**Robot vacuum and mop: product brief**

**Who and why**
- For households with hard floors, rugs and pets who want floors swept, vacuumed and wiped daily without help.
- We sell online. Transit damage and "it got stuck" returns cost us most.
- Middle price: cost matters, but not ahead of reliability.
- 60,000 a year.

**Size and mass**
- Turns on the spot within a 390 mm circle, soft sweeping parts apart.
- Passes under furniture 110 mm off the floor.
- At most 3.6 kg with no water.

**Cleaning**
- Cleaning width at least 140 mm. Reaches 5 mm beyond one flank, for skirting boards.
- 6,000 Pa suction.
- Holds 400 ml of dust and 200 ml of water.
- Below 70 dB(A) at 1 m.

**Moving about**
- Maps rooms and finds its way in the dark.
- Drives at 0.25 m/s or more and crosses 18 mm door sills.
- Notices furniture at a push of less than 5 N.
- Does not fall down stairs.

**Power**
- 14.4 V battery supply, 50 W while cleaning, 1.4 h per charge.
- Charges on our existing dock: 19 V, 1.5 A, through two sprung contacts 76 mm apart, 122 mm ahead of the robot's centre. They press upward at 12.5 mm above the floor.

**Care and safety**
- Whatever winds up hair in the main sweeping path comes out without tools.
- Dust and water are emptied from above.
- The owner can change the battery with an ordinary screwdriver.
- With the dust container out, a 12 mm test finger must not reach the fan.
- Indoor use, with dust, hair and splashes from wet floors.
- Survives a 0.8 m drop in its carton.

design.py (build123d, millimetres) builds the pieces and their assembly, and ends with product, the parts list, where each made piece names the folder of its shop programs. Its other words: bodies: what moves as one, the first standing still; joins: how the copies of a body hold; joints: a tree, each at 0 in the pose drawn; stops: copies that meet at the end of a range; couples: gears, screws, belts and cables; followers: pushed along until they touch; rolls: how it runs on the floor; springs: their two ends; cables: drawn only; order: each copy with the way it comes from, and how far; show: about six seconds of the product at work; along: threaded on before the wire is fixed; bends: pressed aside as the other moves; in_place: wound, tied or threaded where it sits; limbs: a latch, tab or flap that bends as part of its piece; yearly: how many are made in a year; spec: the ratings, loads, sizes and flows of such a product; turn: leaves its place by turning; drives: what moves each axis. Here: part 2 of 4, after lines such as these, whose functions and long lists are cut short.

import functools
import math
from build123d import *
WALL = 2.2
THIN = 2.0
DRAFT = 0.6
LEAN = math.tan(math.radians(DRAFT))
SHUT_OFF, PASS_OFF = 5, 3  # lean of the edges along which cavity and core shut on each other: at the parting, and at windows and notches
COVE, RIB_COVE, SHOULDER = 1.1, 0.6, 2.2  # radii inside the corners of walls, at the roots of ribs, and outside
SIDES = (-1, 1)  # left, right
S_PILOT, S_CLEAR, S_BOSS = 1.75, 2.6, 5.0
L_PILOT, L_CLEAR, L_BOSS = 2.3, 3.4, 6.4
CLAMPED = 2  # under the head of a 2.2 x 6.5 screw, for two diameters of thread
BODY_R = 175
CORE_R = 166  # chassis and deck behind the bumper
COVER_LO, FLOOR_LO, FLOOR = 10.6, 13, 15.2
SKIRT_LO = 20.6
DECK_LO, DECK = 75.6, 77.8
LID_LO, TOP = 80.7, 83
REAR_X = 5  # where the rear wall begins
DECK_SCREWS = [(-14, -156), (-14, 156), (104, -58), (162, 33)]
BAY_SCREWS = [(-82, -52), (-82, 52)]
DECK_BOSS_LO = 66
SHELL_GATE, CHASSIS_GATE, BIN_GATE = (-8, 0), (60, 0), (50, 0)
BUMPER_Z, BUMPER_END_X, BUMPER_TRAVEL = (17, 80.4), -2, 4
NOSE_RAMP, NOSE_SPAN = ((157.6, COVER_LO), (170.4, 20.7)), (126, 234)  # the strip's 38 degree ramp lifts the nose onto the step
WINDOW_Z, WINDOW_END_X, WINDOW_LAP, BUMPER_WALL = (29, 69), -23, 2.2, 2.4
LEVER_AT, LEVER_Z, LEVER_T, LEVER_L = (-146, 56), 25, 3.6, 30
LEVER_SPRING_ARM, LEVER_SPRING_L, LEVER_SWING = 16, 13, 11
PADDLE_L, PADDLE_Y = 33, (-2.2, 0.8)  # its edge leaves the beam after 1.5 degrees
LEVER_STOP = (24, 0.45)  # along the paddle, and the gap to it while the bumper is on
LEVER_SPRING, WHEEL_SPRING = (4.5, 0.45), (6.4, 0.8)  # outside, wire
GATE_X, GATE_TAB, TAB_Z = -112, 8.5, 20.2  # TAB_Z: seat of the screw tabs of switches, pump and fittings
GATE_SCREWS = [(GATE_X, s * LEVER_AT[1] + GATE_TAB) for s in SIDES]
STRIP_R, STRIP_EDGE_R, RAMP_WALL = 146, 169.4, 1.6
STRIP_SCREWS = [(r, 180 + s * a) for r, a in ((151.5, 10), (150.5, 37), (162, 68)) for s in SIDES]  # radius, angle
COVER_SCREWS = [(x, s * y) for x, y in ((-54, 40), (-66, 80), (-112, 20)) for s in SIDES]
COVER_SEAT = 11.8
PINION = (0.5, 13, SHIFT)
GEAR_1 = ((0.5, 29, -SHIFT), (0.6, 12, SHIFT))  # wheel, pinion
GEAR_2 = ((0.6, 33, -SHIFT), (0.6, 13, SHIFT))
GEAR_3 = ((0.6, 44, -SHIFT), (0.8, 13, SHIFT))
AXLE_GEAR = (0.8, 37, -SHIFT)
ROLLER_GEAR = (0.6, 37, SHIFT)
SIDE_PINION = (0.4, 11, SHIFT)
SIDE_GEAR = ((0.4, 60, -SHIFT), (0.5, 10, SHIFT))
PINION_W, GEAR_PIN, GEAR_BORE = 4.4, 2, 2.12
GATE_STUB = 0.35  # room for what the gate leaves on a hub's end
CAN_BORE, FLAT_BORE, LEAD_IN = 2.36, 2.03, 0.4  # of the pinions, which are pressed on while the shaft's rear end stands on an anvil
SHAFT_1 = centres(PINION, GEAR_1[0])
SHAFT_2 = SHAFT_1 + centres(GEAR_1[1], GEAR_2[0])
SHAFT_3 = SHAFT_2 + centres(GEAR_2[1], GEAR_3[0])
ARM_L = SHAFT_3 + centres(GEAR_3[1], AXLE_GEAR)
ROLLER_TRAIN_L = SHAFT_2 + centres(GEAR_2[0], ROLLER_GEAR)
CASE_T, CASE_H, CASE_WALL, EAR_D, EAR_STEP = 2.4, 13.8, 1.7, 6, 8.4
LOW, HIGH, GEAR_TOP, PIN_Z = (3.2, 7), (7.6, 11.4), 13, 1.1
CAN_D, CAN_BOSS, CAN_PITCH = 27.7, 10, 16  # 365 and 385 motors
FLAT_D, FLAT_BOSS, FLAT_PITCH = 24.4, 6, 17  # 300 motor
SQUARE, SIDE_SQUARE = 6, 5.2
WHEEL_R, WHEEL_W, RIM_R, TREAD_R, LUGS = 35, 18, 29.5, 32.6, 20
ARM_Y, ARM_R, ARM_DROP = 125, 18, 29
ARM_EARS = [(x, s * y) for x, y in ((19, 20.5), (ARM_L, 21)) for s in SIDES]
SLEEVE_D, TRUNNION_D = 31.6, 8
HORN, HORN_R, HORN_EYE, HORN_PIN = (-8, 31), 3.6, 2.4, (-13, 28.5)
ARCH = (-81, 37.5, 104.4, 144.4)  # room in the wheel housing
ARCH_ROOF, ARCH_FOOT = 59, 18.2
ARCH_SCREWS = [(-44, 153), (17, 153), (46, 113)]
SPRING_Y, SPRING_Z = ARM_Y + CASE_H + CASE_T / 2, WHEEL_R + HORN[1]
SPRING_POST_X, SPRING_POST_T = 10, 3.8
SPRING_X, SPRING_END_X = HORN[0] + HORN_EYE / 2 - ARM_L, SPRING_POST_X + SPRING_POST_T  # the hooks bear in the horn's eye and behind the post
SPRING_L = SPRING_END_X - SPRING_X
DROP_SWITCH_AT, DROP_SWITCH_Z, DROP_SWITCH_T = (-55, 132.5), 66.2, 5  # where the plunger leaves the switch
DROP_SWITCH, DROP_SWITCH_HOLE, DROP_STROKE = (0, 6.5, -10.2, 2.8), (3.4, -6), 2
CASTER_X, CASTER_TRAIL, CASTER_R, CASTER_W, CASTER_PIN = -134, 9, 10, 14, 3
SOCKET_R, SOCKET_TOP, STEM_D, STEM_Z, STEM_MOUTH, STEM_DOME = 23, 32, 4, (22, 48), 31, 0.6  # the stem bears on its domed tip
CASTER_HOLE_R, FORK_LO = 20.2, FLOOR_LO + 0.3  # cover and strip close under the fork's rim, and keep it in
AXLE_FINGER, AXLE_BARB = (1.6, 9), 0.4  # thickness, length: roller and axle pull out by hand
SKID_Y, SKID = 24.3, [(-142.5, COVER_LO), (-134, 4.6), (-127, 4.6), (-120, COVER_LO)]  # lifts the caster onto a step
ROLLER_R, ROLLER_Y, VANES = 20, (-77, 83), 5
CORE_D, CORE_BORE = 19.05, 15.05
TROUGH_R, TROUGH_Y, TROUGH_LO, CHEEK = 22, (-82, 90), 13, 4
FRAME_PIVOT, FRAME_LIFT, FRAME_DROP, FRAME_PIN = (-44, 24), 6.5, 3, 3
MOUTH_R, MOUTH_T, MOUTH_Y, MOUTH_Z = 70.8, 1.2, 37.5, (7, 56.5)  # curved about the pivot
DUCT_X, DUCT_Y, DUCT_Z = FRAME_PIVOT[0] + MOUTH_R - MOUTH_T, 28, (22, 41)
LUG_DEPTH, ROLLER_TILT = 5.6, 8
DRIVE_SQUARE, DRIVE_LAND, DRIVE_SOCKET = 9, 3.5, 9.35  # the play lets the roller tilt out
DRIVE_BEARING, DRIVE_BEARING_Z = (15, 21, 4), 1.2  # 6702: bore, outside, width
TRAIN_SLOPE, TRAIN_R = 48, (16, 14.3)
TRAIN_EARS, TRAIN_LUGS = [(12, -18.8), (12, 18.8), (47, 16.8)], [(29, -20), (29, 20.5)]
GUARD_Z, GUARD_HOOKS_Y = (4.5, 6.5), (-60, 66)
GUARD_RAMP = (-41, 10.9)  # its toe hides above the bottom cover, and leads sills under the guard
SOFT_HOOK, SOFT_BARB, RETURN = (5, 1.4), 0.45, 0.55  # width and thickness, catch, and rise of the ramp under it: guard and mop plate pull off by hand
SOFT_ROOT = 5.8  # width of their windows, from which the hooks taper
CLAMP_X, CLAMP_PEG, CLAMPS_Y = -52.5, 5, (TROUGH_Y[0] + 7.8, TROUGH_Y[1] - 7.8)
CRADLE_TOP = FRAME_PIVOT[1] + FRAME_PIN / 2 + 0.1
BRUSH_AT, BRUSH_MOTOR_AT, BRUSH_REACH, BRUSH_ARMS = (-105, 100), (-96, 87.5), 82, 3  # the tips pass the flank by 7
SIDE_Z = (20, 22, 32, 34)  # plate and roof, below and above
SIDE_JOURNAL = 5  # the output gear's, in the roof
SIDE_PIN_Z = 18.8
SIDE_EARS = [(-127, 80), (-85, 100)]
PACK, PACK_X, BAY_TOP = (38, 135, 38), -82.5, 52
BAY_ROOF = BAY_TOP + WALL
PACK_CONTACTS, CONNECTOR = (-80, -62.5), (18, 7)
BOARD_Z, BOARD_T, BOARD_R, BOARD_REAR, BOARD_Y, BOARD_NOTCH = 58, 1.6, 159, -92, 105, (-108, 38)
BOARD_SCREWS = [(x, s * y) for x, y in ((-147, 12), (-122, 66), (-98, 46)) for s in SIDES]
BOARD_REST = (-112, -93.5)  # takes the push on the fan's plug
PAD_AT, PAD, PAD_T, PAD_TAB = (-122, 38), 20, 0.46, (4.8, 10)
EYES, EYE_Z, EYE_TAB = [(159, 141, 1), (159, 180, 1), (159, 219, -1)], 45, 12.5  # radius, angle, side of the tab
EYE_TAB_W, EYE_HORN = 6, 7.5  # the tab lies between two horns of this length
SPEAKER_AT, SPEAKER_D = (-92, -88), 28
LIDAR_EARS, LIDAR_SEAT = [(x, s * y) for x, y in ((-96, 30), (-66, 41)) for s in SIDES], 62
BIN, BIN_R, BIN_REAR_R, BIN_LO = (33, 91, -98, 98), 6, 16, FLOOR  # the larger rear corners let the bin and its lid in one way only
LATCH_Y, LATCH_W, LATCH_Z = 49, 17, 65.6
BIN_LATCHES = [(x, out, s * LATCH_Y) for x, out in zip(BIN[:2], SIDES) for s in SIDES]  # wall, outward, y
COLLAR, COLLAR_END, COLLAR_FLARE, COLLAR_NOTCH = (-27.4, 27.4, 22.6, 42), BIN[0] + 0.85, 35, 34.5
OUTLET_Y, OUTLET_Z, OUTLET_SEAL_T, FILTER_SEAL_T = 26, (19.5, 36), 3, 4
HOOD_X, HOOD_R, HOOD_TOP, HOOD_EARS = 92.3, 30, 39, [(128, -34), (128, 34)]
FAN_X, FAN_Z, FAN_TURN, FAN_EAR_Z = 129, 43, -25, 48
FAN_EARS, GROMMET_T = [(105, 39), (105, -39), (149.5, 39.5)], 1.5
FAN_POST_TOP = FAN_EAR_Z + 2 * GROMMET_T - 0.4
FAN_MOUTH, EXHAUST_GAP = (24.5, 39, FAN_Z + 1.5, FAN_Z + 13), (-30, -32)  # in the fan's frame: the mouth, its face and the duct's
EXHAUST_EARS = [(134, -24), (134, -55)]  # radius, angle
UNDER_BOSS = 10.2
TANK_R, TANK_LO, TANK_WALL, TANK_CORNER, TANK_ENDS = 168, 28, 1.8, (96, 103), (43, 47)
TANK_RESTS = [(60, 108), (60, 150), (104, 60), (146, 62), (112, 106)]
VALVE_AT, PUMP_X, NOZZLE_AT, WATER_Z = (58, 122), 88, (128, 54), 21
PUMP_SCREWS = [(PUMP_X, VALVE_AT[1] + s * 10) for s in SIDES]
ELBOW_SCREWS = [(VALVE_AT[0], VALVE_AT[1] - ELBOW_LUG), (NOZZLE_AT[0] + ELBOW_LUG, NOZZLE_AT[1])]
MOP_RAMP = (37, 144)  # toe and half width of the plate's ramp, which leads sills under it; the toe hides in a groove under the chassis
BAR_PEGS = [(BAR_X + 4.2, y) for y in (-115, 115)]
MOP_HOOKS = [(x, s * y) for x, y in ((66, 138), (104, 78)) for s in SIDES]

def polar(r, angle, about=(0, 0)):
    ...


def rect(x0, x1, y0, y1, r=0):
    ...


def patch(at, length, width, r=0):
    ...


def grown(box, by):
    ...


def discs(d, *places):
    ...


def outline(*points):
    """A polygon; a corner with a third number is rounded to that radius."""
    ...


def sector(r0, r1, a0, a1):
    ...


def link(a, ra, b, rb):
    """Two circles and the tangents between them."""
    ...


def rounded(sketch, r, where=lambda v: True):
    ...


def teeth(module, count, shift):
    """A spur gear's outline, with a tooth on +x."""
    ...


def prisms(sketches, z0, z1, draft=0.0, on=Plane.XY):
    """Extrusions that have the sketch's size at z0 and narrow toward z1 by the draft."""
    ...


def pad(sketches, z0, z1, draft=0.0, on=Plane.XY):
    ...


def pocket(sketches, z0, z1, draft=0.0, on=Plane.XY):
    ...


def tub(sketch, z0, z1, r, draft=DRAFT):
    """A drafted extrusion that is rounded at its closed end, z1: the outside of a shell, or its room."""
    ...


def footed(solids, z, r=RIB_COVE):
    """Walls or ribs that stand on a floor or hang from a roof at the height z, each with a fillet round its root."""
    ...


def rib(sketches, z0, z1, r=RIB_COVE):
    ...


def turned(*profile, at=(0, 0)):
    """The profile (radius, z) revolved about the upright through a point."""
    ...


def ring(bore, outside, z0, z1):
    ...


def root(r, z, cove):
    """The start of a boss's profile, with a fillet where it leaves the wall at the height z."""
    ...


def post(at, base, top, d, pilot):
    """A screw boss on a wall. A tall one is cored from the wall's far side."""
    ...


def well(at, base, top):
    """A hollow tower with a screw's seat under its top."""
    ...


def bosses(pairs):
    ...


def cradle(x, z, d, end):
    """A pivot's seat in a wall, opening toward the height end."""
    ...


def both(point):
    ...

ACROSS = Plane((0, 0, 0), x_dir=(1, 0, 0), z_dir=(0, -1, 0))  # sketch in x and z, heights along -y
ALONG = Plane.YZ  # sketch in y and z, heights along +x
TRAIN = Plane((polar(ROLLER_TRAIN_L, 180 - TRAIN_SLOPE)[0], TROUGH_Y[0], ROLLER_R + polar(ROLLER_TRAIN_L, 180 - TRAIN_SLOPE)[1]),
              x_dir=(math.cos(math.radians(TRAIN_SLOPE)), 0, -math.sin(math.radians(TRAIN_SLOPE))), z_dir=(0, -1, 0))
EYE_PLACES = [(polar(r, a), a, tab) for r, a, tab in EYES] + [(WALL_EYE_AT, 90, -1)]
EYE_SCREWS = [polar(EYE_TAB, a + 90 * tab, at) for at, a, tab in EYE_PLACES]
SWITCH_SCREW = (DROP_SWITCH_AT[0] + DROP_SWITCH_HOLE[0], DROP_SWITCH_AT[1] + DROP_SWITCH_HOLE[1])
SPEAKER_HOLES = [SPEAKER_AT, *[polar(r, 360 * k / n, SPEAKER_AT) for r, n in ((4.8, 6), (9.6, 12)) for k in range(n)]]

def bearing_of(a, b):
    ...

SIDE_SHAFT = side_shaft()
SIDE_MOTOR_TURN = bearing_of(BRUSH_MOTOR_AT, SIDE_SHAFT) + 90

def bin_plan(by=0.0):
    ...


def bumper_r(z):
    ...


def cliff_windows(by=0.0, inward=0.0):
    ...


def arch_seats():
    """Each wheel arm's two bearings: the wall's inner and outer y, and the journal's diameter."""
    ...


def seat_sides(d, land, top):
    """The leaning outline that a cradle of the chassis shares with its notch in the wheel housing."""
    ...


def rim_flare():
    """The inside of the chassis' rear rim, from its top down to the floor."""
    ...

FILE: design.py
def make_chassis():
    bay = (PACK_X - PACK[0] / 2, PACK_X + PACK[0] / 2, -PACK[1] / 2, PACK[1] / 2)
    px, pz = FRAME_PIVOT
    with BuildPart() as chassis:
        add(turned((0, FLOOR_LO), (CORE_R + 2, FLOOR_LO), (BODY_R - 0.2, SKIRT_LO - 1.4), (BODY_R - 0.2, SKIRT_LO), *rim_flare(), (0, FLOOR)))
        behind_bumper = turned((0, FLOOR_LO - 2), (CORE_R - 2.5, FLOOR_LO - 2), (CORE_R, FLOOR_LO + 0.5), (CORE_R, TOP), (0, TOP))  # its chamfer clears the strip's fillet
        add(prisms(rect(-200, REAR_X, -200, 200), SKIRT_LO + 1, FLOOR_LO - 1, DRAFT)[0] - behind_bumper, mode=Mode.SUBTRACT)
        # the floor turns up behind the nose's ramp
        flare = ramp_r(FLOOR, RAMP_WALL + THIN)
        add(turned((flare - 1, FLOOR), (flare - 1, FLOOR - 1), (CORE_R, FLOOR - 1), (CORE_R, 21), (CORE_R - 2.6, 21), (CORE_R - 2.6, 20.4), (flare, FLOOR, 2)) & nose(1.8, DRAFT))
        # front wall, open at the sensors and levers
        pad([sector(CORE_R - 2.6, CORE_R, a0, a1) for a0, a1 in ((125.5, 136), (157, 176), (188, 203), (224, 234.5))], 21, DECK_LO, DRAFT)
        # battery bay and caster socket, both open below
        add(footed([tub(rect(*grown(bay, 1 + WALL), 4), FLOOR, BAY_ROOF, SHOULDER), tub(discs(2 * (SOCKET_R + WALL), (CASTER_X, 0)), FLOOR, SOCKET_TOP + WALL, SHOULDER)], FLOOR, COVE))
        add(tub(rect(*grown(bay, 1), 2), FLOOR_LO, BAY_TOP, COVE - 0.1), mode=Mode.SUBTRACT)
        # horns either side of each infrared sensor's tab
        half = EYE_TAB_W / 2 + 0.05
        for at, (_, a, _) in zip(EYE_SCREWS, EYE_PLACES):
            place = Pos(*at) * Rot(0, 0, a)
            pad(place * (patch((0, 0), 2 * half + 3.2, EYE_HORN + 0.6) - [rect(0.3 - half, half - 0.3, s * 1.8, s * 9) for s in SIDES]), FLOOR, EYE_Z + 1.4, DRAFT)
            pocket(place * patch((0, 0), 2 * half, 12), EYE_Z, EYE_Z + 2)
        add(tub(discs(2 * SOCKET_R, (CASTER_X, 0)), FLOOR_LO, SOCKET_TOP, COVE), mode=Mode.SUBTRACT)
        add(turned((0, STEM_MOUTH), (4.2, STEM_MOUTH), (4.2, SOCKET_TOP + 1), *root(4.2, SOCKET_TOP + WALL, COVE)[1:], (4, STEM_Z[1] + WALL), (0, STEM_Z[1] + WALL), at=(CASTER_X, 0)))
        # bin well, notched for the inlet collar, the fan duct and the bin's latches; the outlet seal holds the bin against two ribs
        rib(bin_plan(3.2), FLOOR, DECK_LO, COVE)
        add(tub(bin_plan(1.2), DECK_LO, FLOOR, COVE), mode=Mode.SUBTRACT)
        pocket(rect(BIN[0] - 8, BIN[0] + 4, -COLLAR_NOTCH, COLLAR_NOTCH), DECK_LO, FLOOR + 2.3, DRAFT)
        pocket([patch((x + out * 2, y), 6, LATCH_W + 2) for x, out, y in BIN_LATCHES], DECK_LO, LATCH_Z - 4, DRAFT)
        guide = outline((BIN[0] - 2, FLOOR), *[(BIN[0] - 0.05 + (DECK_LO - z) * LEAN, z) for z in (FLOOR, 50)], (BIN[0] - 2, 58))
        add([prisms(guide, -100, 100, 0, ACROSS)[0] & prisms(patch((BIN[0], s * 72), 10, 2.2), FLOOR, 60, DRAFT)[0] for s in SIDES])
        pocket(rect(BIN[1] - 4, BIN[1] + 8, -HOOD_R - 6, HOOD_R + 6), DECK_LO, FLOOR, DRAFT)
        inside = -THIN - 0.15  # rim inside the fan duct; its front is the sill behind the outlet seal
        rib(rounded(hood_plan(inside) & rect(HOOD_X + 0.1, 200, -50, 50), 0.5, lambda v: v.X < FAN_X - 1), FLOOR, OUTLET_Z[0])
        add(tub(rounded(hood_plan(inside - 1.4) & rect(HOOD_X + 1.7, 200, -50, 50), 1, lambda v: v.X < FAN_X - 1), OUTLET_Z[0], FLOOR, RIB_COVE), mode=Mode.SUBTRACT)
        # cradles of the wheel arms and of the brush frame
        for y0, y1, d in arch_seats():
            tongue = seat_sides(d, 1.1, WHEEL_R) - discs(d + 0.3, (-ARM_L, WHEEL_R))
            add([prisms(tongue, -200, 200, 0, ACROSS)[0] & prisms(rect(-100, 0, s * (y0 - 0.1), s * (y1 + 0.1)), FLOOR, WHEEL_R + 1, DRAFT)[0] for s in SIDES])
        rib([rect(CLAMP_X, px + 4.5, y + s * 0.6, y + s * 3.5) for y, s in zip(CLAMPS_Y, SIDES)], FLOOR, CRADLE_TOP)
        add([prisms(cradle(px, pz, FRAME_PIN + 0.2, CRADLE_TOP + 1), -y - 4, -y + 4, 0, ACROSS)[0] for y in CLAMPS_Y], mode=Mode.SUBTRACT)
        pad([rect(CLAMP_X - CLAMP_PEG - 1.4, CLAMP_X, y - 1.3, y + 1.3) for y in CLAMPS_Y], FLOOR, CRADLE_TOP, DRAFT)
        add([turned((0, CRADLE_TOP), (1, CRADLE_TOP), (1, CRADLE_TOP + 1.3), (0.7, CRADLE_TOP + 1.7), (0, CRADLE_TOP + 1.7), at=(CLAMP_X - CLAMP_PEG, y)) for y in CLAMPS_Y])  # pegs that clock the clamps
        # lever spring seats, speaker ring, side brush collar, rests for tank and board, tank guide, wall under the fan's mouth
        seat_x = LEVER_AT[0] + 2 + LEVER_SPRING_L
        for _, y in both((0, LEVER_AT[1] + LEVER_SPRING_ARM)):
            rib(rect(seat_x - 3, seat_x + 1.8, y - 4, y + 4), FLOOR, LEVER_Z + 3.5)
            pocket(rect(seat_x - 5, seat_x + 0.04, y - 2.4, y + 2.4), LEVER_Z + 3.5, LEVER_Z - 2.25, DRAFT)
        # each lever's outward stop, and the frame that holds its switch
        for s in SIDES:
            x, y = LEVER_AT[0] + LEVER_STOP[0], LEVER_AT[1] + PADDLE_Y[1] + LEVER_STOP[1]
            rib(rect(x - 2, x + 2, s * (y - 0.1), s * (y + 2.3)), FLOOR, LEVER_Z + 2)
            pad(patch((GATE_X, s * LEVER_AT[1]), 12.6, 7.7) - patch((GATE_X, s * LEVER_AT[1]), 10.1, 5.1), FLOOR, FLOOR + 2.8)
        add(turned((12, FLOOR), (15.8, FLOOR), (15.8, FLOOR + 3), (SPEAKER_D / 2 + 0.15, FLOOR + 3), (SPEAKER_D / 2 + 0.15, FLOOR + 1), (12, FLOOR + 1), at=SPEAKER_AT))
        add(turned(*root(7.7, FLOOR, RIB_COVE), (7.6, SIDE_Z[0]), (0, SIDE_Z[0]), at=BRUSH_AT))
        rib([patch(at, 8, 1.8) for at in TANK_RESTS], FLOOR, TANK_LO)
        rib(patch(BOARD_REST, 6, 2.2), FLOOR, BOARD_Z)
        rib([rect(112, 142, TANK_ENDS[1] - 2, TANK_ENDS[1] - 0.1), rect(TANK_ENDS[0] - 2, TANK_ENDS[0] - 0.1, 124, 146)], FLOOR, TANK_LO + 8)
        pad(fan_frame() * rect(FAN_MOUTH[0] - 0.25, FAN_MOUTH[1] + 0.25, EXHAUST_GAP[1] - THIN, EXHAUST_GAP[1] + 0.3), FLOOR, FAN_MOUTH[2], DRAFT)
        pad(discs(9.4, VALVE_AT, NOZZLE_AT), FLOOR, FLOOR + 2.5)
        pad(discs(4.4, CHASSIS_GATE), FLOOR_LO, UNDER_BOSS)
        pad(discs(2, *BAR_PEGS), FLOOR_LO, FLOOR_LO - 1.8)
        # stiffening ribs
        rib([rect(-61, -31, y - 0.7, y + 0.7) for y in (-52, -20, 20, 52)], FLOOR, FLOOR + 3)
        # screw wells and bosses
        bosses([well(at, FLOOR, DECK_BOSS_LO) for at in DECK_SCREWS] + [well(at, BAY_ROOF, DECK_BOSS_LO) for at in BAY_SCREWS]
               + [well(at, FLOOR, ARCH_FOOT) for p in ARCH_SCREWS for at in both(p)]
               + [post(at, BAY_ROOF, LIDAR_SEAT, S_BOSS, S_PILOT) for at in LIDAR_EARS]
               + [post(at, base, BOARD_Z, S_BOSS, S_PILOT) for at, base in zip(BOARD_SCREWS, [SOCKET_TOP + WALL] * 2 + [FLOOR] * 2 + [BAY_ROOF] * 2)]
               + [post(at, FLOOR, EYE_Z, S_BOSS, S_PILOT) for at in EYE_SCREWS] + [post(at, FLOOR, FAN_POST_TOP, 4.4, S_PILOT) for at in FAN_EARS]
               + [post(at, FLOOR, LEVER_Z + LEVER_T / 2 + 0.2, S_BOSS, S_PILOT) for at in both(LEVER_AT)]
               + [post(at, FLOOR, TAB_Z, S_BOSS, S_PILOT) for at in GATE_SCREWS + PUMP_SCREWS + ELBOW_SCREWS]
               + [post(at, FLOOR, SIDE_Z[0], S_BOSS, S_PILOT) for at in SIDE_EARS] + [post((CLAMP_X, y), FLOOR, CRADLE_TOP, S_BOSS, S_PILOT) for y in CLAMPS_Y])
        add([turned((2, FLOOR - 0.5), *root(3.7, FLOOR, RIB_COVE)[1:], (3.6, LEVER_Z - LEVER_T / 2), (2, LEVER_Z - LEVER_T / 2), at=at) for at in both(LEVER_AT)])
        pad([discs(7.4, at) - discs(4, at) for at in FAN_EARS], FAN_POST_TOP - 9, FAN_EAR_Z - GROMMET_T, DRAFT)
        from_below, from_above = COVER_SCREWS + [polar(*p) for p in STRIP_SCREWS], HOOD_EARS + [polar(*p) for p in EXHAUST_EARS]
        pad(discs(S_BOSS, *from_below), FLOOR, FLOOR + 3.4, DRAFT)
        pad(discs(S_BOSS, *from_above), FLOOR_LO, UNDER_BOSS)
        # openings in the floor
        pocket(discs(S_PILOT, *from_below, *from_above), FLOOR + 3.4, UNDER_BOSS)
        pocket([rect(-29.5, BIN[0] - 3.6, -101, TROUGH_Y[1] + 2, 3), *[rect(-65.6, ARCH[1] - 0.5, s * (ARCH[2] + 0.2), s * (ARCH[3] - 0.2), 5) for s in SIDES], *cliff_windows(0.1),
                discs(3, *SPEAKER_HOLES), *[patch((x + PAD / 2, y), 3, PAD_TAB[0] + 2) for x, y in both(PAD_AT)],
                *[rect(x - SOFT_HOOK[0] / 2 - 0.2, x + SOFT_HOOK[0] / 2 + 0.2, y - math.copysign(2.6, y), y + math.copysign(0.05, y)) for x, y in MOP_HOOKS]], FLOOR + 0.5, FLOOR_LO - 1)
        pocket(discs(12, BRUSH_AT), FLOOR_LO, SIDE_Z[0], DRAFT)
        pocket(discs(6.2, VALVE_AT, NOZZLE_AT), FLOOR + 2.5, FLOOR)
        pocket(discs(3.95, NOZZLE_AT), FLOOR, FLOOR_LO)
        add(turned((0, STEM_MOUTH), (STEM_D / 2 + 0.5, STEM_MOUTH), (STEM_D / 2 + 0.1, STEM_MOUTH + 0.4), (STEM_D / 2 + 0.06, STEM_Z[1]), (0, STEM_Z[1]), at=(CASTER_X, 0)), mode=Mode.SUBTRACT)
        add(under_nose(), mode=Mode.SUBTRACT)
        pocket(patch(PACK_CONTACTS, CONNECTOR[0] + 0.2, CONNECTOR[1] + 0.2), BAY_TOP, BAY_ROOF)
        pocket(discs(6, BIN_GATE), FLOOR, FLOOR - 0.6)
        toe, half = MOP_RAMP
        pocket(rect(toe - 0.5, toe + 3, -half - 0.6, half + 0.6), FLOOR_LO, FLOOR_LO + 0.8, DRAFT)  # groove for the toe of the mop plate's ramp
    return chassis.part


def make_bottom_cover():
    plan = (discs(2 * STRIP_R - 0.6) & rect(-200, -32, -200, 200)) - [rect(-66, 0, s * 100, s * 200) for s in SIDES] - discs(2 * CASTER_HOLE_R, (CASTER_X, 0)) - discs(14, BRUSH_AT)
    plan -= rect(GUARD_RAMP[0] - 2, 0, TROUGH_Y[0] - 1, TROUGH_Y[1] + 1.5, 2)
    with BuildPart() as cover:
        pad(plan, COVER_LO, FLOOR_LO)
        add([prisms(outline(*SKID), -50, 50, 0, ACROSS)[0] & prisms(patch((CASTER_X, s * SKID_Y), 40, 2), COVER_LO, 0, DRAFT)[0] for s in SIDES])
        pocket([discs(S_CLEAR, *COVER_SCREWS), discs(3, *SPEAKER_HOLES), *[patch(at, PAD - 4, PAD - 4, 2) for at in both(PAD_AT)]], COVER_LO, FLOOR_LO)
        pocket(discs(4.8, *COVER_SCREWS), COVER_LO, COVER_SEAT)
        pocket([patch(at, PAD + 0.6, PAD + 0.6) for at in both(PAD_AT)], FLOOR_LO, FLOOR_LO - PAD_T)
    return cover.part


def ramp_r(z, depth=0.0):
    """The radius of the nose's ramp at a height, or of a face that lies a depth behind it."""
    (r0, z0), (r1, z1) = NOSE_RAMP
    return r0 + (z - z0) * (r1 - r0) / (z1 - z0) - depth * math.hypot(r1 - r0, z1 - z0) / (z1 - z0)


def nose(by=0.0, draft=0.0):
    """The sector that the ramp takes, widened by an angle at the height z = 0."""
    return prisms(sector(100, 400, NOSE_SPAN[0] - by, NOSE_SPAN[1] + by), 0, 40, draft)[0]


def nose_ends(gap=0.0):
    """The same, out to the leaning faces of the walls at the ramp's ends, or a gap beyond them."""
    return nose(1.25 + gap, SHUT_OFF)


def under_nose():
    """The room that the ramp and the fillet at its root need under the chassis."""
    slope = [(ramp_r(z, RAMP_WALL + 0.05), z) for z in (22, FLOOR_LO + 0.6)]
    return turned((slope[1][0] - 5, FLOOR_LO - 1), (300, FLOOR_LO - 1), (300, 22), *slope) & nose_ends(0.15)


def make_bumper_strip():
    """A ramp under the nose and a kerb along the sides; it stands back from the bumper's face by more than its travel."""
    screws, edge, (foot, lip) = [polar(*p) for p in STRIP_SCREWS], BUMPER_Z[0] - 0.3, NOSE_RAMP
    with BuildPart() as strip:
        add(turned((STRIP_R, COVER_LO), (CORE_R + 0.4, COVER_LO), (STRIP_EDGE_R, edge - 0.4), (STRIP_EDGE_R, edge), (STRIP_EDGE_R - 1.6, edge), (CORE_R + 0.2, FLOOR_LO, COVE), (STRIP_R, FLOOR_LO)))
        add(nose(0.1, DRAFT), mode=Mode.SUBTRACT)
        back = [lip, (lip[0], lip[1] + 0.4), (ramp_r(lip[1] + 0.4, RAMP_WALL), lip[1] + 0.4), (ramp_r(FLOOR_LO, RAMP_WALL), FLOOR_LO, 2), (STRIP_R, FLOOR_LO), (STRIP_R, COVER_LO)]
        add(turned(foot, *back) & nose(0.4, DRAFT))
        add((turned((CORE_R + 0.4, COVER_LO), (STRIP_EDGE_R, edge - 0.4), *back) & nose_ends()) - nose(0.1, DRAFT))  # walls between ramp and kerb
        pocket(rect(BUMPER_END_X, 200, -200, 200), TOP, 0, DRAFT)
        pocket([rect(-66, 10, -ARCH[3] - 1.5, ARCH[3] + 1.5), discs(2 * CASTER_HOLE_R, (CASTER_X, 0)), discs(14, BRUSH_AT), *cliff_windows(0.8, 3), discs(S_CLEAR, *screws)], COVER_LO, FLOOR_LO)
        pocket(discs(4.8, *screws), COVER_LO, COVER_SEAT)
    return strip.part


def make_charging_pad():
    """A square contact with a blade for a 4.8 receptacle; z = 0 is its contact face."""
    with BuildPart() as contact:
        pad(rect(-PAD / 2, PAD / 2 - 2 * PAD_T, -PAD / 2, PAD / 2), 0, PAD_T)
        bend = Pos(PAD / 2 - 2 * PAD_T, 2 * PAD_T) * sector(PAD_T, 2 * PAD_T, -90, 0)
        pad(bend + rect(PAD / 2 - PAD_T, PAD / 2, 2 * PAD_T, PAD_TAB[1]), -PAD_TAB[0] / 2, PAD_TAB[0] / 2, 0, ACROSS)
    return contact.part


def make_battery_pad():
    with BuildPart() as cushion:
        pad(patch((0, 0), 28, 36, 2), 0, 1.5)
    return cushion.part


def make_bumper_lever():
    """About its pivot: the arm lies along y, the paddle along x."""
    y, t = LEVER_AT[1] + LEVER_L, LEVER_T / 2
    tip = (-math.sqrt((bumper_r(LEVER_Z + 0.5) - BUMPER_WALL - 3) ** 2 - y * y) - LEVER_AT[0], LEVER_L)
    with BuildPart() as lever:
        pad(discs(8.6) + link((0, 0), 2, (0, LEVER_L - 8), 2) + link((0, LEVER_L - 8), 1.9, tip, 1.7), -t, t)
        add(turned((0, -t), (1.8, -t), (3, -0.5), (3, 0.5), (1.8, t), (0, t), at=tip))  # bevelled, so that the bumper's rim slides past
        pad(rect(3, PADDLE_L, *PADDLE_Y), -0.8, 0.8)
        pad(discs(3, (LEVER_SPRING_ARM, 0)), 1.5, 4.5, 0, ALONG)  # spring peg
        pocket(discs(5.3), -LEVER_T, LEVER_T)
    return lever.part


def make_lever_spring():
    with BuildPart() as spring:
        add(ring(LEVER_SPRING[0] - 2 * LEVER_SPRING[1], LEVER_SPRING[0], 0, LEVER_SPRING_L))
    return spring.part


def axle_slot():
    """In each cheek: the axle's seat, open below past a barb."""
    x, z, r = CASTER_TRAIL, CASTER_R, CASTER_PIN / 2
    return discs(CASTER_PIN, (x, z)) + outline((x - r + AXLE_BARB, z), (x + r, z), (x + r, z - 2), (x + r + 0.8, 5), (x - r - 0.6, 5), (x - r + AXLE_BARB, z - 1.6))


def axle_slits(width=1.0, z=CASTER_R):
    """Up through the fork's roof; they free the fingers that carry the barbs."""
    x = CASTER_TRAIL - CASTER_PIN / 2
    return prisms([rect(x, x + width, s * (CASTER_W / 2 - 0.1), s * (CASTER_W / 2 + 3.6)) for s in SIDES], z, STEM_MOUTH, -PASS_OFF)


def make_caster_fork():
    """About the swivel axis."""
    top, r, x = STEM_MOUTH - 0.6, SOCKET_R - 1.4, CASTER_TRAIL - CASTER_PIN / 2 - AXLE_FINGER[0]
    with BuildPart() as fork:
        add(turned((r, FORK_LO), (r - 0.2, 24), (r - 3, 27), (4.4, 27), (4.2, top), (0, top), (0, STEM_Z[0] - 1.2), (4, STEM_Z[0] - 1.2), (4.2, 25), (r - 3.8, 25), (r - 2.1, 23.2), (r - 1.9, FORK_LO)))
        cheek = outline((x, 6.6), (CASTER_TRAIL + 4.6, 6.6), (CASTER_TRAIL + 5.4, 25.5), (-6, 25.5), (x - 0.45, CASTER_R + AXLE_FINGER[1] - 1))
        add([prisms(cheek, -20, 20, 0, ACROSS)[0] & prisms(rect(-30, 30, s * (CASTER_W / 2 + 0.2), s * (CASTER_W / 2 + 3.2)), 25.5, 0, DRAFT)[0] for s in SIDES])
        pocket(axle_slot(), -12, 12, 0, ACROSS)
        add(axle_slits(), mode=Mode.SUBTRACT)
        pocket(discs(STEM_D - 0.08), top, STEM_Z[0])
    return fork.part


def make_caster_roller():
    w = CASTER_W / 2
    with BuildPart() as roller:
        with BuildSketch(Plane.XZ):
            with BuildLine():
                ThreePointArc((CASTER_R - 1.6, -w), (CASTER_R, 0), (CASTER_R - 1.6, w))
                Polyline((CASTER_R - 1.6, w), (6.6, w), (6.4, 1), (3.6, 1), (3.4, w), (1.6, w), (1.6, -w), (3.4, -w), (3.6, -1), (6.4, -1), (6.6, -w), (CASTER_R - 1.6, -w))
            make_face()
        revolve(axis=Axis.Z)
    return roller.part


def make_caster_stem():
    r, (low, high) = STEM_D / 2, STEM_Z
    with BuildPart() as stem:
        with BuildSketch(Plane.XZ):
            with BuildLine():
                Polyline((0, high), (0, low), (r - 0.4, low), (r, low + 0.4), (r, high - STEM_DOME))
                TangentArc((0, high), (r, high - STEM_DOME), tangent=(1, 0))
            make_face()
        revolve(axis=Axis.Z)
    return stem.part


# ---------------------------------------------------------------- gears and wheel modules
def pinion(gear, bore):
    r = bore / 2
    with BuildPart() as part:
        pad(teeth(*gear), 0, PINION_W)
        add(turned((0, 0), (r + LEAD_IN, 0), (r, LEAD_IN), (r, PINION_W), (0, PINION_W)), mode=Mode.SUBTRACT)
    return part.part


def make_motor_pinion():
    return pinion(PINION, CAN_BORE)


def make_side_pinion():
    return pinion(SIDE_PINION, FLAT_BORE)


def cluster(gears, wheel, small, hub=None):
    """A wheel and a pinion in one, running on a pin."""
    with BuildPart() as gear:
        pad(teeth(*gears[0]), *wheel)
        pad(teeth(*gears[1]), *small)
        if hub:
            pad(discs(4.6), *hub)
        pocket(discs(GEAR_BORE), -50, 50)
    return gear.part


def make_first_gear():
    return cluster(GEAR_1, LOW, (LOW[1], GEAR_TOP))


def make_second_gear():
    return cluster(GEAR_2, HIGH, (LOW[0], HIGH[0]), (HIGH[1], GEAR_TOP - GATE_STUB))


def make_third_gear():
    return cluster(GEAR_3, LOW, (LOW[1], GEAR_TOP))


def square(size, corner=0.8):
    return patch((0, 0), size, size, corner)


def make_axle_gear():
    """The last wheel, with the axle: a seat for a 688 bearing, and a square for the hub."""
    mid = (HIGH[0] + GEAR_TOP) / 2
    with BuildPart() as gear:
        pad(teeth(*AXLE_GEAR), HIGH[0], GEAR_TOP - 0.2)
        pocket(discs(22.6), HIGH[0], mid - 1.3, 2)
        pocket(discs(22.6), GEAR_TOP, mid + 1.1, 2)
        add(turned((0, CASE_T - 4.7), (3.85, CASE_T - 4.7), (4, CASE_T - 4.4), (4, CASE_T), (4.8, CASE_T), (4.95, mid), (4.85, CASE_H - 0.3), (3.7, CASE_H - 0.3), (3.7, CASE_H + CASE_T), (0, CASE_H + CASE_T)))
        pad(square(SQUARE, 1.1), CASE_T - 4.7, -12.6, DRAFT)
        add(turned((0, -13), (L_PILOT / 2 + 0.05, -13), (L_PILOT / 2 - 0.05, -5), (1.8, -3), (2.1, CASE_H + CASE_T), (0, CASE_H + CASE_T)), mode=Mode.SUBTRACT)
    return gear.part


def eared(plan, ears):
    return plan + [link((x, y * 0.68), EAR_D / 2 + 0.8, (x, y), EAR_D / 2) for x, y in ears]


def case_features(plan, room, ears, pins):
    """The tub of a gear case, with its screw ears, pin seats and the face for a 27.7 motor."""
    rim = plan.face().outer_wire()
    pad(rounded(eared(plan, ears), COVE, lambda v: rim.distance_to(v) < 0.01 and min(math.dist((v.X, v.Y), at) for at in ears) < EAR_D + 1), CASE_H, 0, DRAFT)
    add(tub(room, CASE_H, CASE_T, 0.9), mode=Mode.SUBTRACT)
    pad(discs(4.4, *pins), CASE_T, LOW[0] - 0.2)
    pocket(discs(GEAR_PIN - 0.02, *pins), LOW[0], PIN_Z)
    pocket(discs(S_PILOT, *ears), CASE_H, EAR_STEP)
    pocket(discs(2.8, *ears), 0, EAR_STEP, 1)
    pocket([discs(CAN_BOSS + 0.1), discs(2.8, *both((0, CAN_PITCH / 2)))], CASE_T, 0)


def cover_features(plan, ears, pins, journal_at, journal_d):
    pad(eared(plan, ears), CASE_H, CASE_H + CASE_T)
    pad(discs(4.4, *pins), CASE_H, GEAR_TOP + 0.3)
    pocket(discs(GEAR_PIN + 0.06, *pins), GEAR_TOP, PIN_Z + 14.2)
    pocket([discs(S_CLEAR, *ears), discs(journal_d + 0.2, journal_at)], CASE_H, CASE_H + CASE_T)
    pocket(discs(EAR_D + 0.8, *ears), CASE_H + CASE_T, CASE_H + CLAMPED)

ARM_PINS = [(x, 0) for x in (SHAFT_1, SHAFT_2, SHAFT_3)]


def arm_plan(by=0.0):
    return link((0, 0), ARM_R + by, (ARM_L, 0), ARM_R + by)


def make_wheel_gear_case():
    shoulder, end = ARCH[2] + 0.5 - ARM_Y, ARCH[2] - THIN - 0.5 - ARM_Y
    with BuildPart() as case:
        case_features(arm_plan(), arm_plan(-CASE_WALL), ARM_EARS, ARM_PINS)
        # the sleeve round the motor is the arm's inner journal
        bore = CAN_D / 2 + 0.15
        add(turned((bore, 0, RIB_COVE), (bore - 0.7, 0), (bore - 0.7, 0.5), (17.75, 0.5), (17.75, 0), (16.9, 0, 0.8), (16.6, shoulder), (SLEEVE_D / 2, shoulder), (SLEEVE_D / 2, end), (bore + 0.3, end)))
        add(footed([turned((0, 0), (10.1, 0), (10, -4.4), (0, -4.4), at=(ARM_L, 0))], 0, 0.8))
        add(turned((0, -5), (6.9, -5), (6.9, CASE_T - 5), (7.98, CASE_T - 5), (7.98, CASE_T - 0.4), (8.3, CASE_T), (0, CASE_T), at=(ARM_L, 0)), mode=Mode.SUBTRACT)  # seat of the 688 bearing
    return case.part


def horn_plan():
    return link((0, 10), 7.5, HORN, HORN_R) + link((-4, 19), 4, HORN_PIN, 2.4)


def make_left_gear_cover():
    top, shoulder = CASE_H + CASE_T, ARCH[3] - 0.5 - ARM_Y
    with BuildPart() as cover:
        cover_features(arm_plan() + horn_plan(), ARM_EARS, ARM_PINS, (ARM_L, 0), 7.4)
        pocket(discs(HORN_EYE, HORN), CASE_H, top)  # eye for the spring
        pad(discs(3.6, HORN_PIN), CASE_H, CASE_H - 8, DRAFT)  # presses the drop switch in the last 3 degrees
        add(turned((0, top), (5.6, top), (5.6, shoulder), (TRUNNION_D / 2, shoulder), (TRUNNION_D / 2, shoulder + 2.5), (TRUNNION_D / 2 - 0.4, shoulder + 2.9), (0, shoulder + 2.9)))
        add(turned((0, CASE_H), (3.4, CASE_H), (3.3, shoulder - 1.6), (2.1, shoulder - 1), (2, shoulder + 1.2), (0, shoulder + 1.2)), mode=Mode.SUBTRACT)
    return cover.part


def mirrored(part):
    with BuildPart() as other:
        add(part)
        mirror(about=Plane.XZ, mode=Mode.REPLACE)
    return other.part


def make_right_gear_cover():
    return mirrored(make_left_gear_cover())


WHEEL_Z = (-1 - WHEEL_W, -1)
WHEEL_MID = sum(WHEEL_Z) / 2


def rim_profile():
    return [(RIM_R - 0.1, WHEEL_Z[0]), (RIM_R, WHEEL_MID - 1), (RIM_R + 0.9, WHEEL_MID - 1), (RIM_R + 0.9, WHEEL_MID + 1), (RIM_R, WHEEL_MID + 1), (RIM_R - 0.1, WHEEL_Z[1])]


def make_wheel_hub():
    (back, face), ribs = WHEEL_Z, -7
    with BuildPart() as hub:
        add(turned((0, back), *rim_profile(), (RIM_R - 2, face), (RIM_R - 2.1, ribs), (5.25, ribs), (5.2, CASE_T - 5), (0, CASE_T - 5)))
        bay = sector(5.25, RIM_R - 2.1, 0, 60) - [Rot(0, 0, a) * rect(0, RIM_R, -0.6, 0.6) for a in (0, 60)]  # between two of the six ribs
        bay = tub(rounded(bay, 1.2), ribs, back + THIN, 0.9)
        add([bay.rotate(Axis.Z, 60 * k) for k in range(6)], mode=Mode.SUBTRACT)
        pocket(square(SQUARE + 0.1, 1.1), CASE_T - 5, -13, DRAFT)
        add(turned((0, back), (3.4, back), (3.3, -15.4), (L_CLEAR / 2, -15.4), (L_CLEAR / 2, -12), (0, -12)), mode=Mode.SUBTRACT)
    return hub.part


def make_tyre():
    with BuildPart() as tyre:
        for row, edge in enumerate(WHEEL_Z):  # two staggered rows of lugs
            lugs = [sector(TREAD_R - 1, WHEEL_R, a - 5.2, a + 5.2) for a in (360 * (k + row / 2) / LUGS for k in range(LUGS))]
            pad([discs(2 * TREAD_R), *lugs], WHEEL_MID, edge, DRAFT)
        add(turned((0, WHEEL_Z[0]), *rim_profile(), (0, WHEEL_Z[1])), mode=Mode.SUBTRACT)
    return tyre.part


def arch_body(by):
    """The wheel housing's outside (by = its wall) or its room (by = 0), on the right side."""
    x0, x1, y0, y1 = grown(ARCH, by)
    plan, r = rect(x0, x1, y0, y1, 4.5 + by), SHOULDER if by else COVE
    tower = prisms(rect(x0, x1, y0, ARM_Y + 1.5 + by), ARCH_FOOT, TOP, DRAFT)[0] & prisms(discs(2 * (WHEEL_R + 1.5 + by), (0, WHEEL_R)) & rect(-50, 50, ARCH_ROOF - 3, TOP), -200, 0, 0, ACROSS)[0]
    tower = tower.fillet(r, tower.edges().filter_by(lambda e: (e @ 0.5).Z > ARCH_ROOF and e.geom_type != GeomType.LINE))
    return [*prisms(plan, FLOOR, ARCH_FOOT), tub(plan, ARCH_FOOT, ARCH_ROOF + by, r), tower]


def pivot_notches(reach):
    """Through both walls of the wheel housing, and so far beyond them."""
    return [prisms(discs(d + 0.3, (-ARM_L, WHEEL_R)) + seat_sides(d, 1.3, WHEEL_R + 0.1), -y0 + reach, -y1 - reach, 0, ACROSS)[0] for y0, y1, d in arch_seats()]


def lip_window():
    return prisms(rect(SPRING_POST_X + 3.1, SPRING_POST_X + 6.4, SPRING_Y - 2.6, SPRING_Y + 2.6), ARCH_ROOF, SPRING_Z + 1.2, 3)[0]


@functools.cache
def make_right_wheel_housing():
    roof, seat = ARCH_ROOF + THIN, DROP_SWITCH_Z - DROP_SWITCH_T / 2
    (sx, sy), pin_x = DROP_SWITCH_AT, HORN_PIN[0] - ARM_L
    dropped = (Pos(-ARM_L, WHEEL_R) * Rot(0, 0, -ARM_DROP) * horn_plan()) & rect(-100, 0, ARCH_ROOF, roof)
    with BuildPart() as housing:
        add(arch_body(THIN))
        rib(rect(-23, 23, ARM_Y, ARM_Y + 1.5 + THIN - (roof - ARCH_FOOT) * LEAN), roof, roof + 1.5, COVE)  # fillet at the foot of the wheel's tower
        for x, y in ARCH_SCREWS:
            web = rect(x - 1.2, x + 1.2, ARCH[3], y) if y > ARCH[3] else rect(ARCH[1], x, y - 1.2, y + 1.2)
            pad([discs(L_BOSS, (x, y)), web], ARCH_FOOT, ARCH_FOOT + 9, DRAFT)
        add(arch_body(0), mode=Mode.SUBTRACT)
        pocket(discs(L_PILOT, *ARCH_SCREWS), ARCH_FOOT, ARCH_FOOT + 9)
        add(pivot_notches(1), mode=Mode.SUBTRACT)
        # the slot's rear end stops the horn at full drop
        pocket(rect(pin_x - 3, dropped.bounding_box().max.X, SPRING_Y - 2, SPRING_Y + 2) + rect(pin_x - 3, pin_x + 2.6, sy - 2.4, SPRING_Y), ARCH_ROOF, roof)
        # seat and back stop of the drop switch, and a fence that keeps the leads out of the spring
        back = sx + DROP_SWITCH[1] + 0.05
        pad([discs(S_BOSS, SWITCH_SCREW), rect(sx + 0.5, back + 1, sy - 0.7, sy + 0.7)], roof, seat)
        pad(rect(back, back + 1.4, sy - 9.5, sy + 2.6), roof, seat + 1.5, DRAFT)
        rib(rect(back + 0.3, SPRING_POST_X - 2, sy + 2.1, sy + 3.5), roof, SPRING_Z + 2)
        pocket(discs(S_PILOT, SWITCH_SCREW), seat, ARCH_ROOF)
        # post for the spring's hook, on a plinth, with a lip over a window
        pad(rect(SPRING_POST_X - 0.05, SPRING_END_X, SPRING_Y - 3.6, SPRING_Y + 3.6, 1), roof, SPRING_Z - 1.7, DRAFT)
        pad(rect(SPRING_POST_X - 0.05, SPRING_END_X, SPRING_Y - 2, SPRING_Y + 2, 1), roof, SPRING_Z + 3.4, DRAFT)
        pad(rect(SPRING_POST_X + 3, SPRING_POST_X + 5.6, SPRING_Y - 1, SPRING_Y + 1), SPRING_Z + 1.2, SPRING_Z + 3.4)
        add(lip_window(), mode=Mode.SUBTRACT)
    return housing.part


def make_left_wheel_housing():
    return mirrored(make_right_wheel_housing())


def make_suspension_spring():
    with BuildPart() as spring:
        add(ring(WHEEL_SPRING[0] - 2 * WHEEL_SPRING[1], WHEEL_SPRING[0], 0, SPRING_L))
    return spring.part


# ---------------------------------------------------------------- main roller and side brush
def ahead_of_mouth(r):
    """All that lies ahead of a face that is curved about the frame's pivot above it, and upright below."""
    px, pz = FRAME_PIVOT
    return prisms((discs(2 * r, FRAME_PIVOT) & rect(-10, 60, pz, 70)) + rect(-10, px + r, 0, pz), -80, 80, 0, ACROSS)[0]


def trough_body(by):
    """The brush housing's outside (by = its wall) or its room (by = 0): a trough and the duct that leaves it."""
    r = TROUGH_R + by
    section = link((0, ROLLER_R), r, (0, ROLLER_R - 50), r + 1) & rect(-40, 40, TROUGH_LO, 60)
    ends = (TROUGH_Y[0], TROUGH_Y[1] - 1) if by else (TROUGH_Y[0] + THIN, TROUGH_Y[1] - CHEEK + 0.3)
    trough = prisms(section, -120, 120, 0, ACROSS)[0] & prisms(rect(-40, 40, *ends), TROUGH_LO, 50, 0 if by else DRAFT)[0]
    if not by:
        trough = trough.fillet(COVE, trough.edges().filter_by(lambda e: abs((e @ 0.5).Y) > DUCT_Y and (e @ 0.5).Z > TROUGH_LO + 1))
    y, end = DUCT_Y + by, DUCT_X + (1 if by else 3)
    funnel = outline((0, -y - 22 - by / 2), (19 + by / 2, -y), (end, -y), (end, y), (19 + by / 2, y), (0, y + 22 + by / 2))
    duct = prisms(funnel, TROUGH_LO, DUCT_Z[1] + by, DRAFT)[0]
    return [trough, duct & ahead_of_mouth(MOUTH_R - MOUTH_T) if by else duct]


def cheek_foot():
    """The lower edge of the brush housing's cheeks, from the nose back; the flat lands on the chassis floor when the frame has dropped."""
    px, pz = FRAME_PIVOT
    flat = [polar(math.hypot(dx, pz - FLOOR), bearing_of(FRAME_PIVOT, (px + dx, FLOOR)) + FRAME_DROP, FRAME_PIVOT) for dx in (9, 16)]
    return [(px - 4.2, pz - 4), (px + 4, pz - 4), *flat, (px + 18.4, TROUGH_LO)]


def train_lugs():
    return [(p.X, p.Z) for p in (TRAIN.from_local_coords(at) for at in TRAIN_LUGS)]


def make_brush_housing():
    px, pz = FRAME_PIVOT
    ledge, lug = TROUGH_R + 3.6, train_lugs()[1]
    cheek = outline(*cheek_foot(), (ledge, TROUGH_LO), (ledge - 0.4, 30), (lug[0] + 4, lug[1] + 4), (lug[0] - 4, lug[1] + 4), (-18, 38.5), (px - 4, pz + 4))
    with BuildPart() as housing:
        add(trough_body(THIN))
        pad(rect(-ledge + 0.05, ledge - 0.05, TROUGH_Y[0] + 1, TROUGH_Y[1] - 1), TROUGH_LO, TROUGH_LO + THIN)  # ledge for the guard's latches
        for y, s in zip(TROUGH_Y, SIDES):
            joint = prisms(rect(-70, 50, y + s * 5, y - s * CHEEK), TROUGH_LO, 60, DRAFT)[0].fuse(trough_body(THIN)[0])
            joint = joint.fillet(COVE, joint.edges().filter_by(lambda e: abs((e @ 0.5).Y - y + s * CHEEK) < 1 and abs((e @ 0.5).X) < ledge and TROUGH_LO + 1 < (e @ 0.5).Z < 50))
            add(prisms(cheek, -y, -y + s * 8, 0, ACROSS)[0] & joint)
        add([prisms(cheek, 0, 100, 0, ACROSS)[0] & prisms(rect(x - 2.8, x + 2.8, TROUGH_Y[0] + 2, TROUGH_Y[0] + LUG_DEPTH), TROUGH_LO, z + 2.6, DRAFT)[0] for x, z in train_lugs()])
        add(trough_body(0), mode=Mode.SUBTRACT)
        for y, s in zip(TROUGH_Y, SIDES):
            pocket(cradle(0, ROLLER_R, 13.2, TROUGH_LO), -y, -y + s * (CHEEK + 1), 0, ACROSS)
        pocket(discs(FRAME_PIN - 0.05, FRAME_PIVOT), -100, 100, 0, ACROSS)
        pocket(discs(S_PILOT, *train_lugs()), -TROUGH_Y[0], -TROUGH_Y[0] - LUG_DEPTH, 0, ACROSS)
    return housing.part


def make_duct_mouth():
    """The face that slides on the inlet collar's lip as the frame floats."""
    with BuildPart() as mouth:
        pad(rect(-MOUTH_Y, MOUTH_Y, *MOUTH_Z, 2) - rect(-DUCT_Y, DUCT_Y, *DUCT_Z, 0.5), 10, 40, 0, ALONG)
        add(ahead_of_mouth(MOUTH_R), mode=Mode.INTERSECT)
        add(ahead_of_mouth(MOUTH_R - MOUTH_T), mode=Mode.SUBTRACT)
    return mouth.part


def guard_hook_face():
    return TROUGH_R + 3.65


def at_guard_hooks(profile):
    """A profile (distance from the roller's axis, z) at each of the four hooks, with leaning sides."""
    return [prisms(outline(*[(s * u, z) for u, z in profile]), -y - 8, -y + 8, 0, ACROSS)[0] & prisms(patch((0, y), 80, SOFT_ROOT), GUARD_Z[0], 20, PASS_OFF)[0] for y in GUARD_HOOKS_Y for s in SIDES]


def guard_windows(rise=0.0):
    x, top = guard_hook_face(), TROUGH_LO + THIN + rise
    return at_guard_hooks([(x + 0.12 + rise, GUARD_Z[0]), (x + rise, top), (x - 1.2, top), (x - 1.85, TROUGH_LO), (x - 1.95, GUARD_Z[0])])


def ramp(inset):
    """The floor of the duct, which rises behind the roller; with an inset, the hollow under it."""
    low, top, end = GUARD_Z[0] + (0 if inset else 1.5), DUCT_Z[0] - 1.6 * inset, DUCT_X - 0.1 + 2 * inset
    wedge = outline((16 + inset * 0.7, low), (end, low), (end - 0.2, top), (DUCT_X - 1 + inset * 0.3, top))
    y = DUCT_Y - 0.5 - inset
    return prisms(wedge, -40, 40, 0, ACROSS)[0] & prisms(rect(0, DUCT_X + 2.1, -y, y), GUARD_Z[0], 30, PASS_OFF if inset else DRAFT)[0]


def make_brush_guard():
    (low, high), thick, (toe_x, toe_z) = GUARD_Z, SOFT_HOOK[1], GUARD_RAMP
    r, x, catch = TROUGH_R + THIN, guard_hook_face(), TROUGH_LO + THIN
    y0, y1, edge = TROUGH_Y[0] + 0.2, TROUGH_Y[1], x + 1.6
    with BuildPart() as guard:
        plate = outline((toe_x, toe_z), (-edge, low), (edge - 0.9, low), (edge, low + 0.9), (edge, high), (-edge, high), (toe_x + 1.4, toe_z + 1.3), (toe_x, toe_z + 1.3))
        add(prisms(plate, -120, 120, 0, ACROSS)[0] & prisms(rect(-60, 60, y0, y1), low, TROUGH_LO, DRAFT)[0])
        pad(rect(-8, 8, y1 - 4, y1 + 9, 3), low, high)  # finger tab
        walls = footed(prisms(rect(-r, r, y0 - 3, y1 + 3), high, TROUGH_LO, DRAFT), high, 0.9)
        walls += footed(prisms([rect(-edge + 0.05, -x, -25, 25), *[rect(x, edge + 3, s * 41, s * 53) for s in SIDES]], high, catch, DRAFT), high)  # fences that take the drag off the hooks
        add([wall & prisms(rect(-40, edge - 0.05, y0 + 0.05, y1 - 0.05), high, 20, DRAFT)[0] for wall in walls])
        add(tub(rect(-r + THIN, r - THIN, y0 + THIN, y1 - 3.4, 1.2), TROUGH_LO, high, 0.9), mode=Mode.SUBTRACT)
        pocket(rect(0, 40, -DUCT_Y + 1, DUCT_Y - 1), TROUGH_LO, high, DRAFT)
        pad(rect(-6, 6, y1 - 3.2, y1 - 0.2), TROUGH_LO, ROLLER_R - 6.5)  # saddle under the roller's end cap
        add(ramp(0))
        add(ramp(1.8), mode=Mode.SUBTRACT)
        pocket(rect(-16, 16, ROLLER_Y[0] - 0.8, ROLLER_Y[1] + 0.8, 2), low, high)
        barb = x - 0.05 - SOFT_BARB
        add(at_guard_hooks([(x, high), (x + thick, high), (x + thick - 0.15, catch + 2.8), (x + 0.2, catch + 2.8), (barb, catch + RETURN + 0.3), (barb, catch + RETURN), (x, catch)]))
        add(guard_windows(), mode=Mode.SUBTRACT)
    return guard.part


GUARD_LIP = [(16.6, GUARD_Z[0]), (16.6, 0.4), (17.6, 0.4), (17.8, GUARD_Z[0] - 1), (21.5, GUARD_Z[0] - 1), (21.5, GUARD_Z[0])]


def make_guard_lip():
    with BuildPart() as lip:
        pad(outline(*GUARD_LIP), -ROLLER_Y[1], -ROLLER_Y[0], 0, ACROSS)
    return lip.part


def make_pivot_clamp():
    with BuildPart() as clamp:
        pad(link((-CLAMP_PEG + 1, 0), 3.2, (8, 0), 3.2), 0, THIN)
        pocket([discs(S_CLEAR), discs(2.1, (-CLAMP_PEG, 0))], 0, THIN)
    return clamp.part


def train_plan(by=0.0):
    return link((0, 0), TRAIN_R[0] + by, (ROLLER_TRAIN_L, 0), TRAIN_R[1] + by)


def lug_plan():
    return [link((x, y * 0.6), 3.6, (x, y), 3.2) for x, y in TRAIN_LUGS]


def over_lugs():
    return prisms(lug_plan(), CLAMPED, CASE_H, -SHUT_OFF)


def make_brush_gear_case():
    with BuildPart() as case:
        case_features(train_plan(), train_plan(-CASE_WALL), TRAIN_EARS, ARM_PINS[:2])
        pad(lug_plan(), 0, CLAMPED)
        add([room & prisms(train_plan(0.4) - train_plan(-1), CLAMPED, CASE_H, DRAFT)[0] for room in over_lugs()])  # saddles, drafted toward the cover
        pocket(discs(S_CLEAR, *TRAIN_LUGS), 0, CASE_T)
        # seat of the 6702 bearing
        seat, low, top = DRIVE_BEARING[1] / 2 - 0.02, DRIVE_BEARING_Z, DRIVE_BEARING_Z + DRIVE_BEARING[2]
        pad(discs(2 * TRAIN_R[1] - CASE_WALL, (ROLLER_TRAIN_L, 0)), CASE_T, top, 1)
        add(turned((0, 0), (seat - 1.1, 0), (seat - 1.1, low), (seat, low), (seat, top - 0.4), (seat + 0.3, top), (0, top), at=(ROLLER_TRAIN_L, 0)), mode=Mode.SUBTRACT)
    return case.part


def make_brush_gear_cover():
    with BuildPart() as cover:
        cover_features(train_plan(), TRAIN_EARS, ARM_PINS[:2], (ROLLER_TRAIN_L, 0), 6)
    return cover.part


def make_roller_gear():
    """Its hub runs in a sealed 6702 bearing and takes the roller's square."""
    r, shoulder = DRIVE_BEARING[0] / 2, DRIVE_BEARING_Z + DRIVE_BEARING[2]
    with BuildPart() as gear:
        pad(teeth(*ROLLER_GEAR), *HIGH)
        add(turned((0, 0), (r - 0.4, 0), (r, 0.5), (r, shoulder), (r + 0.7, shoulder), (r + 0.75, HIGH[0]), (4.4, HIGH[1]), (4.4, CASE_H - 0.3), (3, CASE_H - 0.3), (3, CASE_H + CASE_T), (0, CASE_H + CASE_T)))
        pocket(square(DRIVE_SOCKET, 0.6), 0, 8, DRAFT)
        pocket(square(DRIVE_SOCKET + 0.8, 1.2), 0, 0.4, 45)
        pocket(discs(3), CASE_H + CASE_T, 10, DRAFT)
    return gear.part


ROLLER_L = ROLLER_Y[1] - ROLLER_Y[0]  # the roller's pieces lie along z, from the drive end


def make_roller_core():
    with BuildPart() as core:
        add(ring(CORE_BORE, CORE_D, 0, ROLLER_L))
    return core.part


def make_roller_vanes():
    """A rubber sleeve with vanes that meet in a chevron at the middle."""
    r, half, twist = CORE_D / 2, ROLLER_L / 2, 50
    vane = outline((r + 0.6, -1.2), (ROLLER_R - 0.02, -0.6), (ROLLER_R - 0.02, 0.6), (r + 0.6, 1.2)).face()
    left = Solid.extrude_linear_with_rotation(vane, (0, 0, 0), (0, 0, half), twist)
    chevron = left.fuse(left.mirror(Plane.XY.offset(half)))
    with BuildPart() as sleeve:
        add(ring(CORE_D, CORE_D + 3.6, 0, ROLLER_L))
        add([chevron.rotate(Axis.Z, 10 + 360 * k / VANES) for k in range(VANES)])
    return sleeve.part


def roller_plug(s):
    """The end that is bonded into the core, toward s along z, with its flange; a round relief at the spigot's root lets the core seat."""
    r = CORE_BORE / 2 - 0.06
    return [(0, 0), (r - 1.8, 0, 0.8), (r - 1.7, s * 6), (r - 0.55, s * 6), (r - 0.06, s * 5.5), (r + 0.03, -s * 0.5, 0.6), (r + 0.95, -s * 0.5, 0.6), (r + 1.4, 0), (11.5, 0), (11.5, -s * 1.6)]


def make_roller_drive_end():
    """Its square is loose in the gear and ends in a taper, so that the roller tilts out once the guard is off."""
    reach = TROUGH_Y[0] - ROLLER_Y[0]
    with BuildPart() as end:
        add(turned(*roller_plug(1), (6.25, -1.6), (6.2, reach + 0.5), (0, reach + 0.5)))
        pad(square(DRIVE_SQUARE, 0.6), reach + 0.5, reach - DRIVE_LAND, DRAFT)
        pad(square(DRIVE_SQUARE - 0.1), reach - DRIVE_LAND, reach - DRIVE_LAND - 1.5, 20)
        pocket(discs(5), 0, reach - DRIVE_LAND + 0.5, DRAFT)
    return end.part


def make_roller_idle_end():
    """A 684 bearing is bonded on its stub, and holds the end cap captive."""
    with BuildPart() as end:
        add(turned(*roller_plug(-1), (3, 1.6), (2.7, 3), (1.97, 3), (1.97, 6), (1.6, 7), (0, 7)))
    return end.part


def make_roller_end_cap():
    """Holds the bearing in the housing's notch; its flange keeps hair out."""
    with BuildPart() as cap:
        add(turned((3.4, 1.9), (6.5, 1.9), (8.6, 1.9), (8.6, 2.9), (6.5, 2.9), (6.5, 7), (6.1, 7.4), (4.9, 7.4), (4.48, 7), (4.48, 3), (3.4, 3)))
    return cap.part


def side_plan(by=0.0):
    lobes = [(15.3 + by, BRUSH_AT), (13 + by, SIDE_SHAFT), (12.7 + by, BRUSH_MOTOR_AT)]
    first, *others = [discs(2 * r, at) for r, at in lobes]
    return rounded(first + others, 3 - by, lambda v: sum(math.dist((v.X, v.Y), at) < r + 0.01 for r, at in lobes) > 1)


def side_flange():
    return side_plan(CASE_WALL) + link(SIDE_SHAFT, 6, SIDE_EARS[0], 3.2) + link(BRUSH_AT, 6, SIDE_EARS[1], 3.2)


def make_side_gear_plate():
    with BuildPart() as plate:
        pad(side_flange(), *SIDE_Z[:2])
        pad(discs(4, SIDE_SHAFT), SIDE_Z[1], SIDE_Z[1] + 0.4)
        pad(discs(5.6, SIDE_SHAFT), SIDE_Z[0], SIDE_PIN_Z - 1.2, 2)
        pocket(discs(GEAR_PIN - 0.02, SIDE_SHAFT), SIDE_Z[1] + 1, SIDE_PIN_Z)
        pocket([discs(8.2, BRUSH_AT), discs(S_CLEAR, *SIDE_EARS)], *SIDE_Z[:2])
    return plate.part


def make_side_gear_case():
    _, base, roof, top = SIDE_Z
    with BuildPart() as case:
        pad(side_flange(), base, base + THIN, 1)
        add(tub(side_plan(CASE_WALL - 0.1), base + THIN, top, 1.8, 1))
        add(tub(side_plan(), base, roof, 0.9, 1), mode=Mode.SUBTRACT)
        pocket(discs(GEAR_PIN + 0.06, SIDE_SHAFT), roof, SIDE_PIN_Z + 14.15)
        pocket([discs(SIDE_JOURNAL + 0.2, BRUSH_AT), discs(FLAT_BOSS + 0.1, BRUSH_MOTOR_AT), discs(2.2, *[polar(s * FLAT_PITCH / 2, SIDE_MOTOR_TURN, BRUSH_MOTOR_AT) for s in SIDES])], roof, top)
        pocket(discs(S_CLEAR, *SIDE_EARS), base, base + THIN)
    return case.part


def make_side_middle_gear():
    return cluster(SIDE_GEAR, (26.8, 30), (SIDE_Z[1] + 0.5, 26.8), (30, SIDE_Z[2] - 0.2 - GATE_STUB))
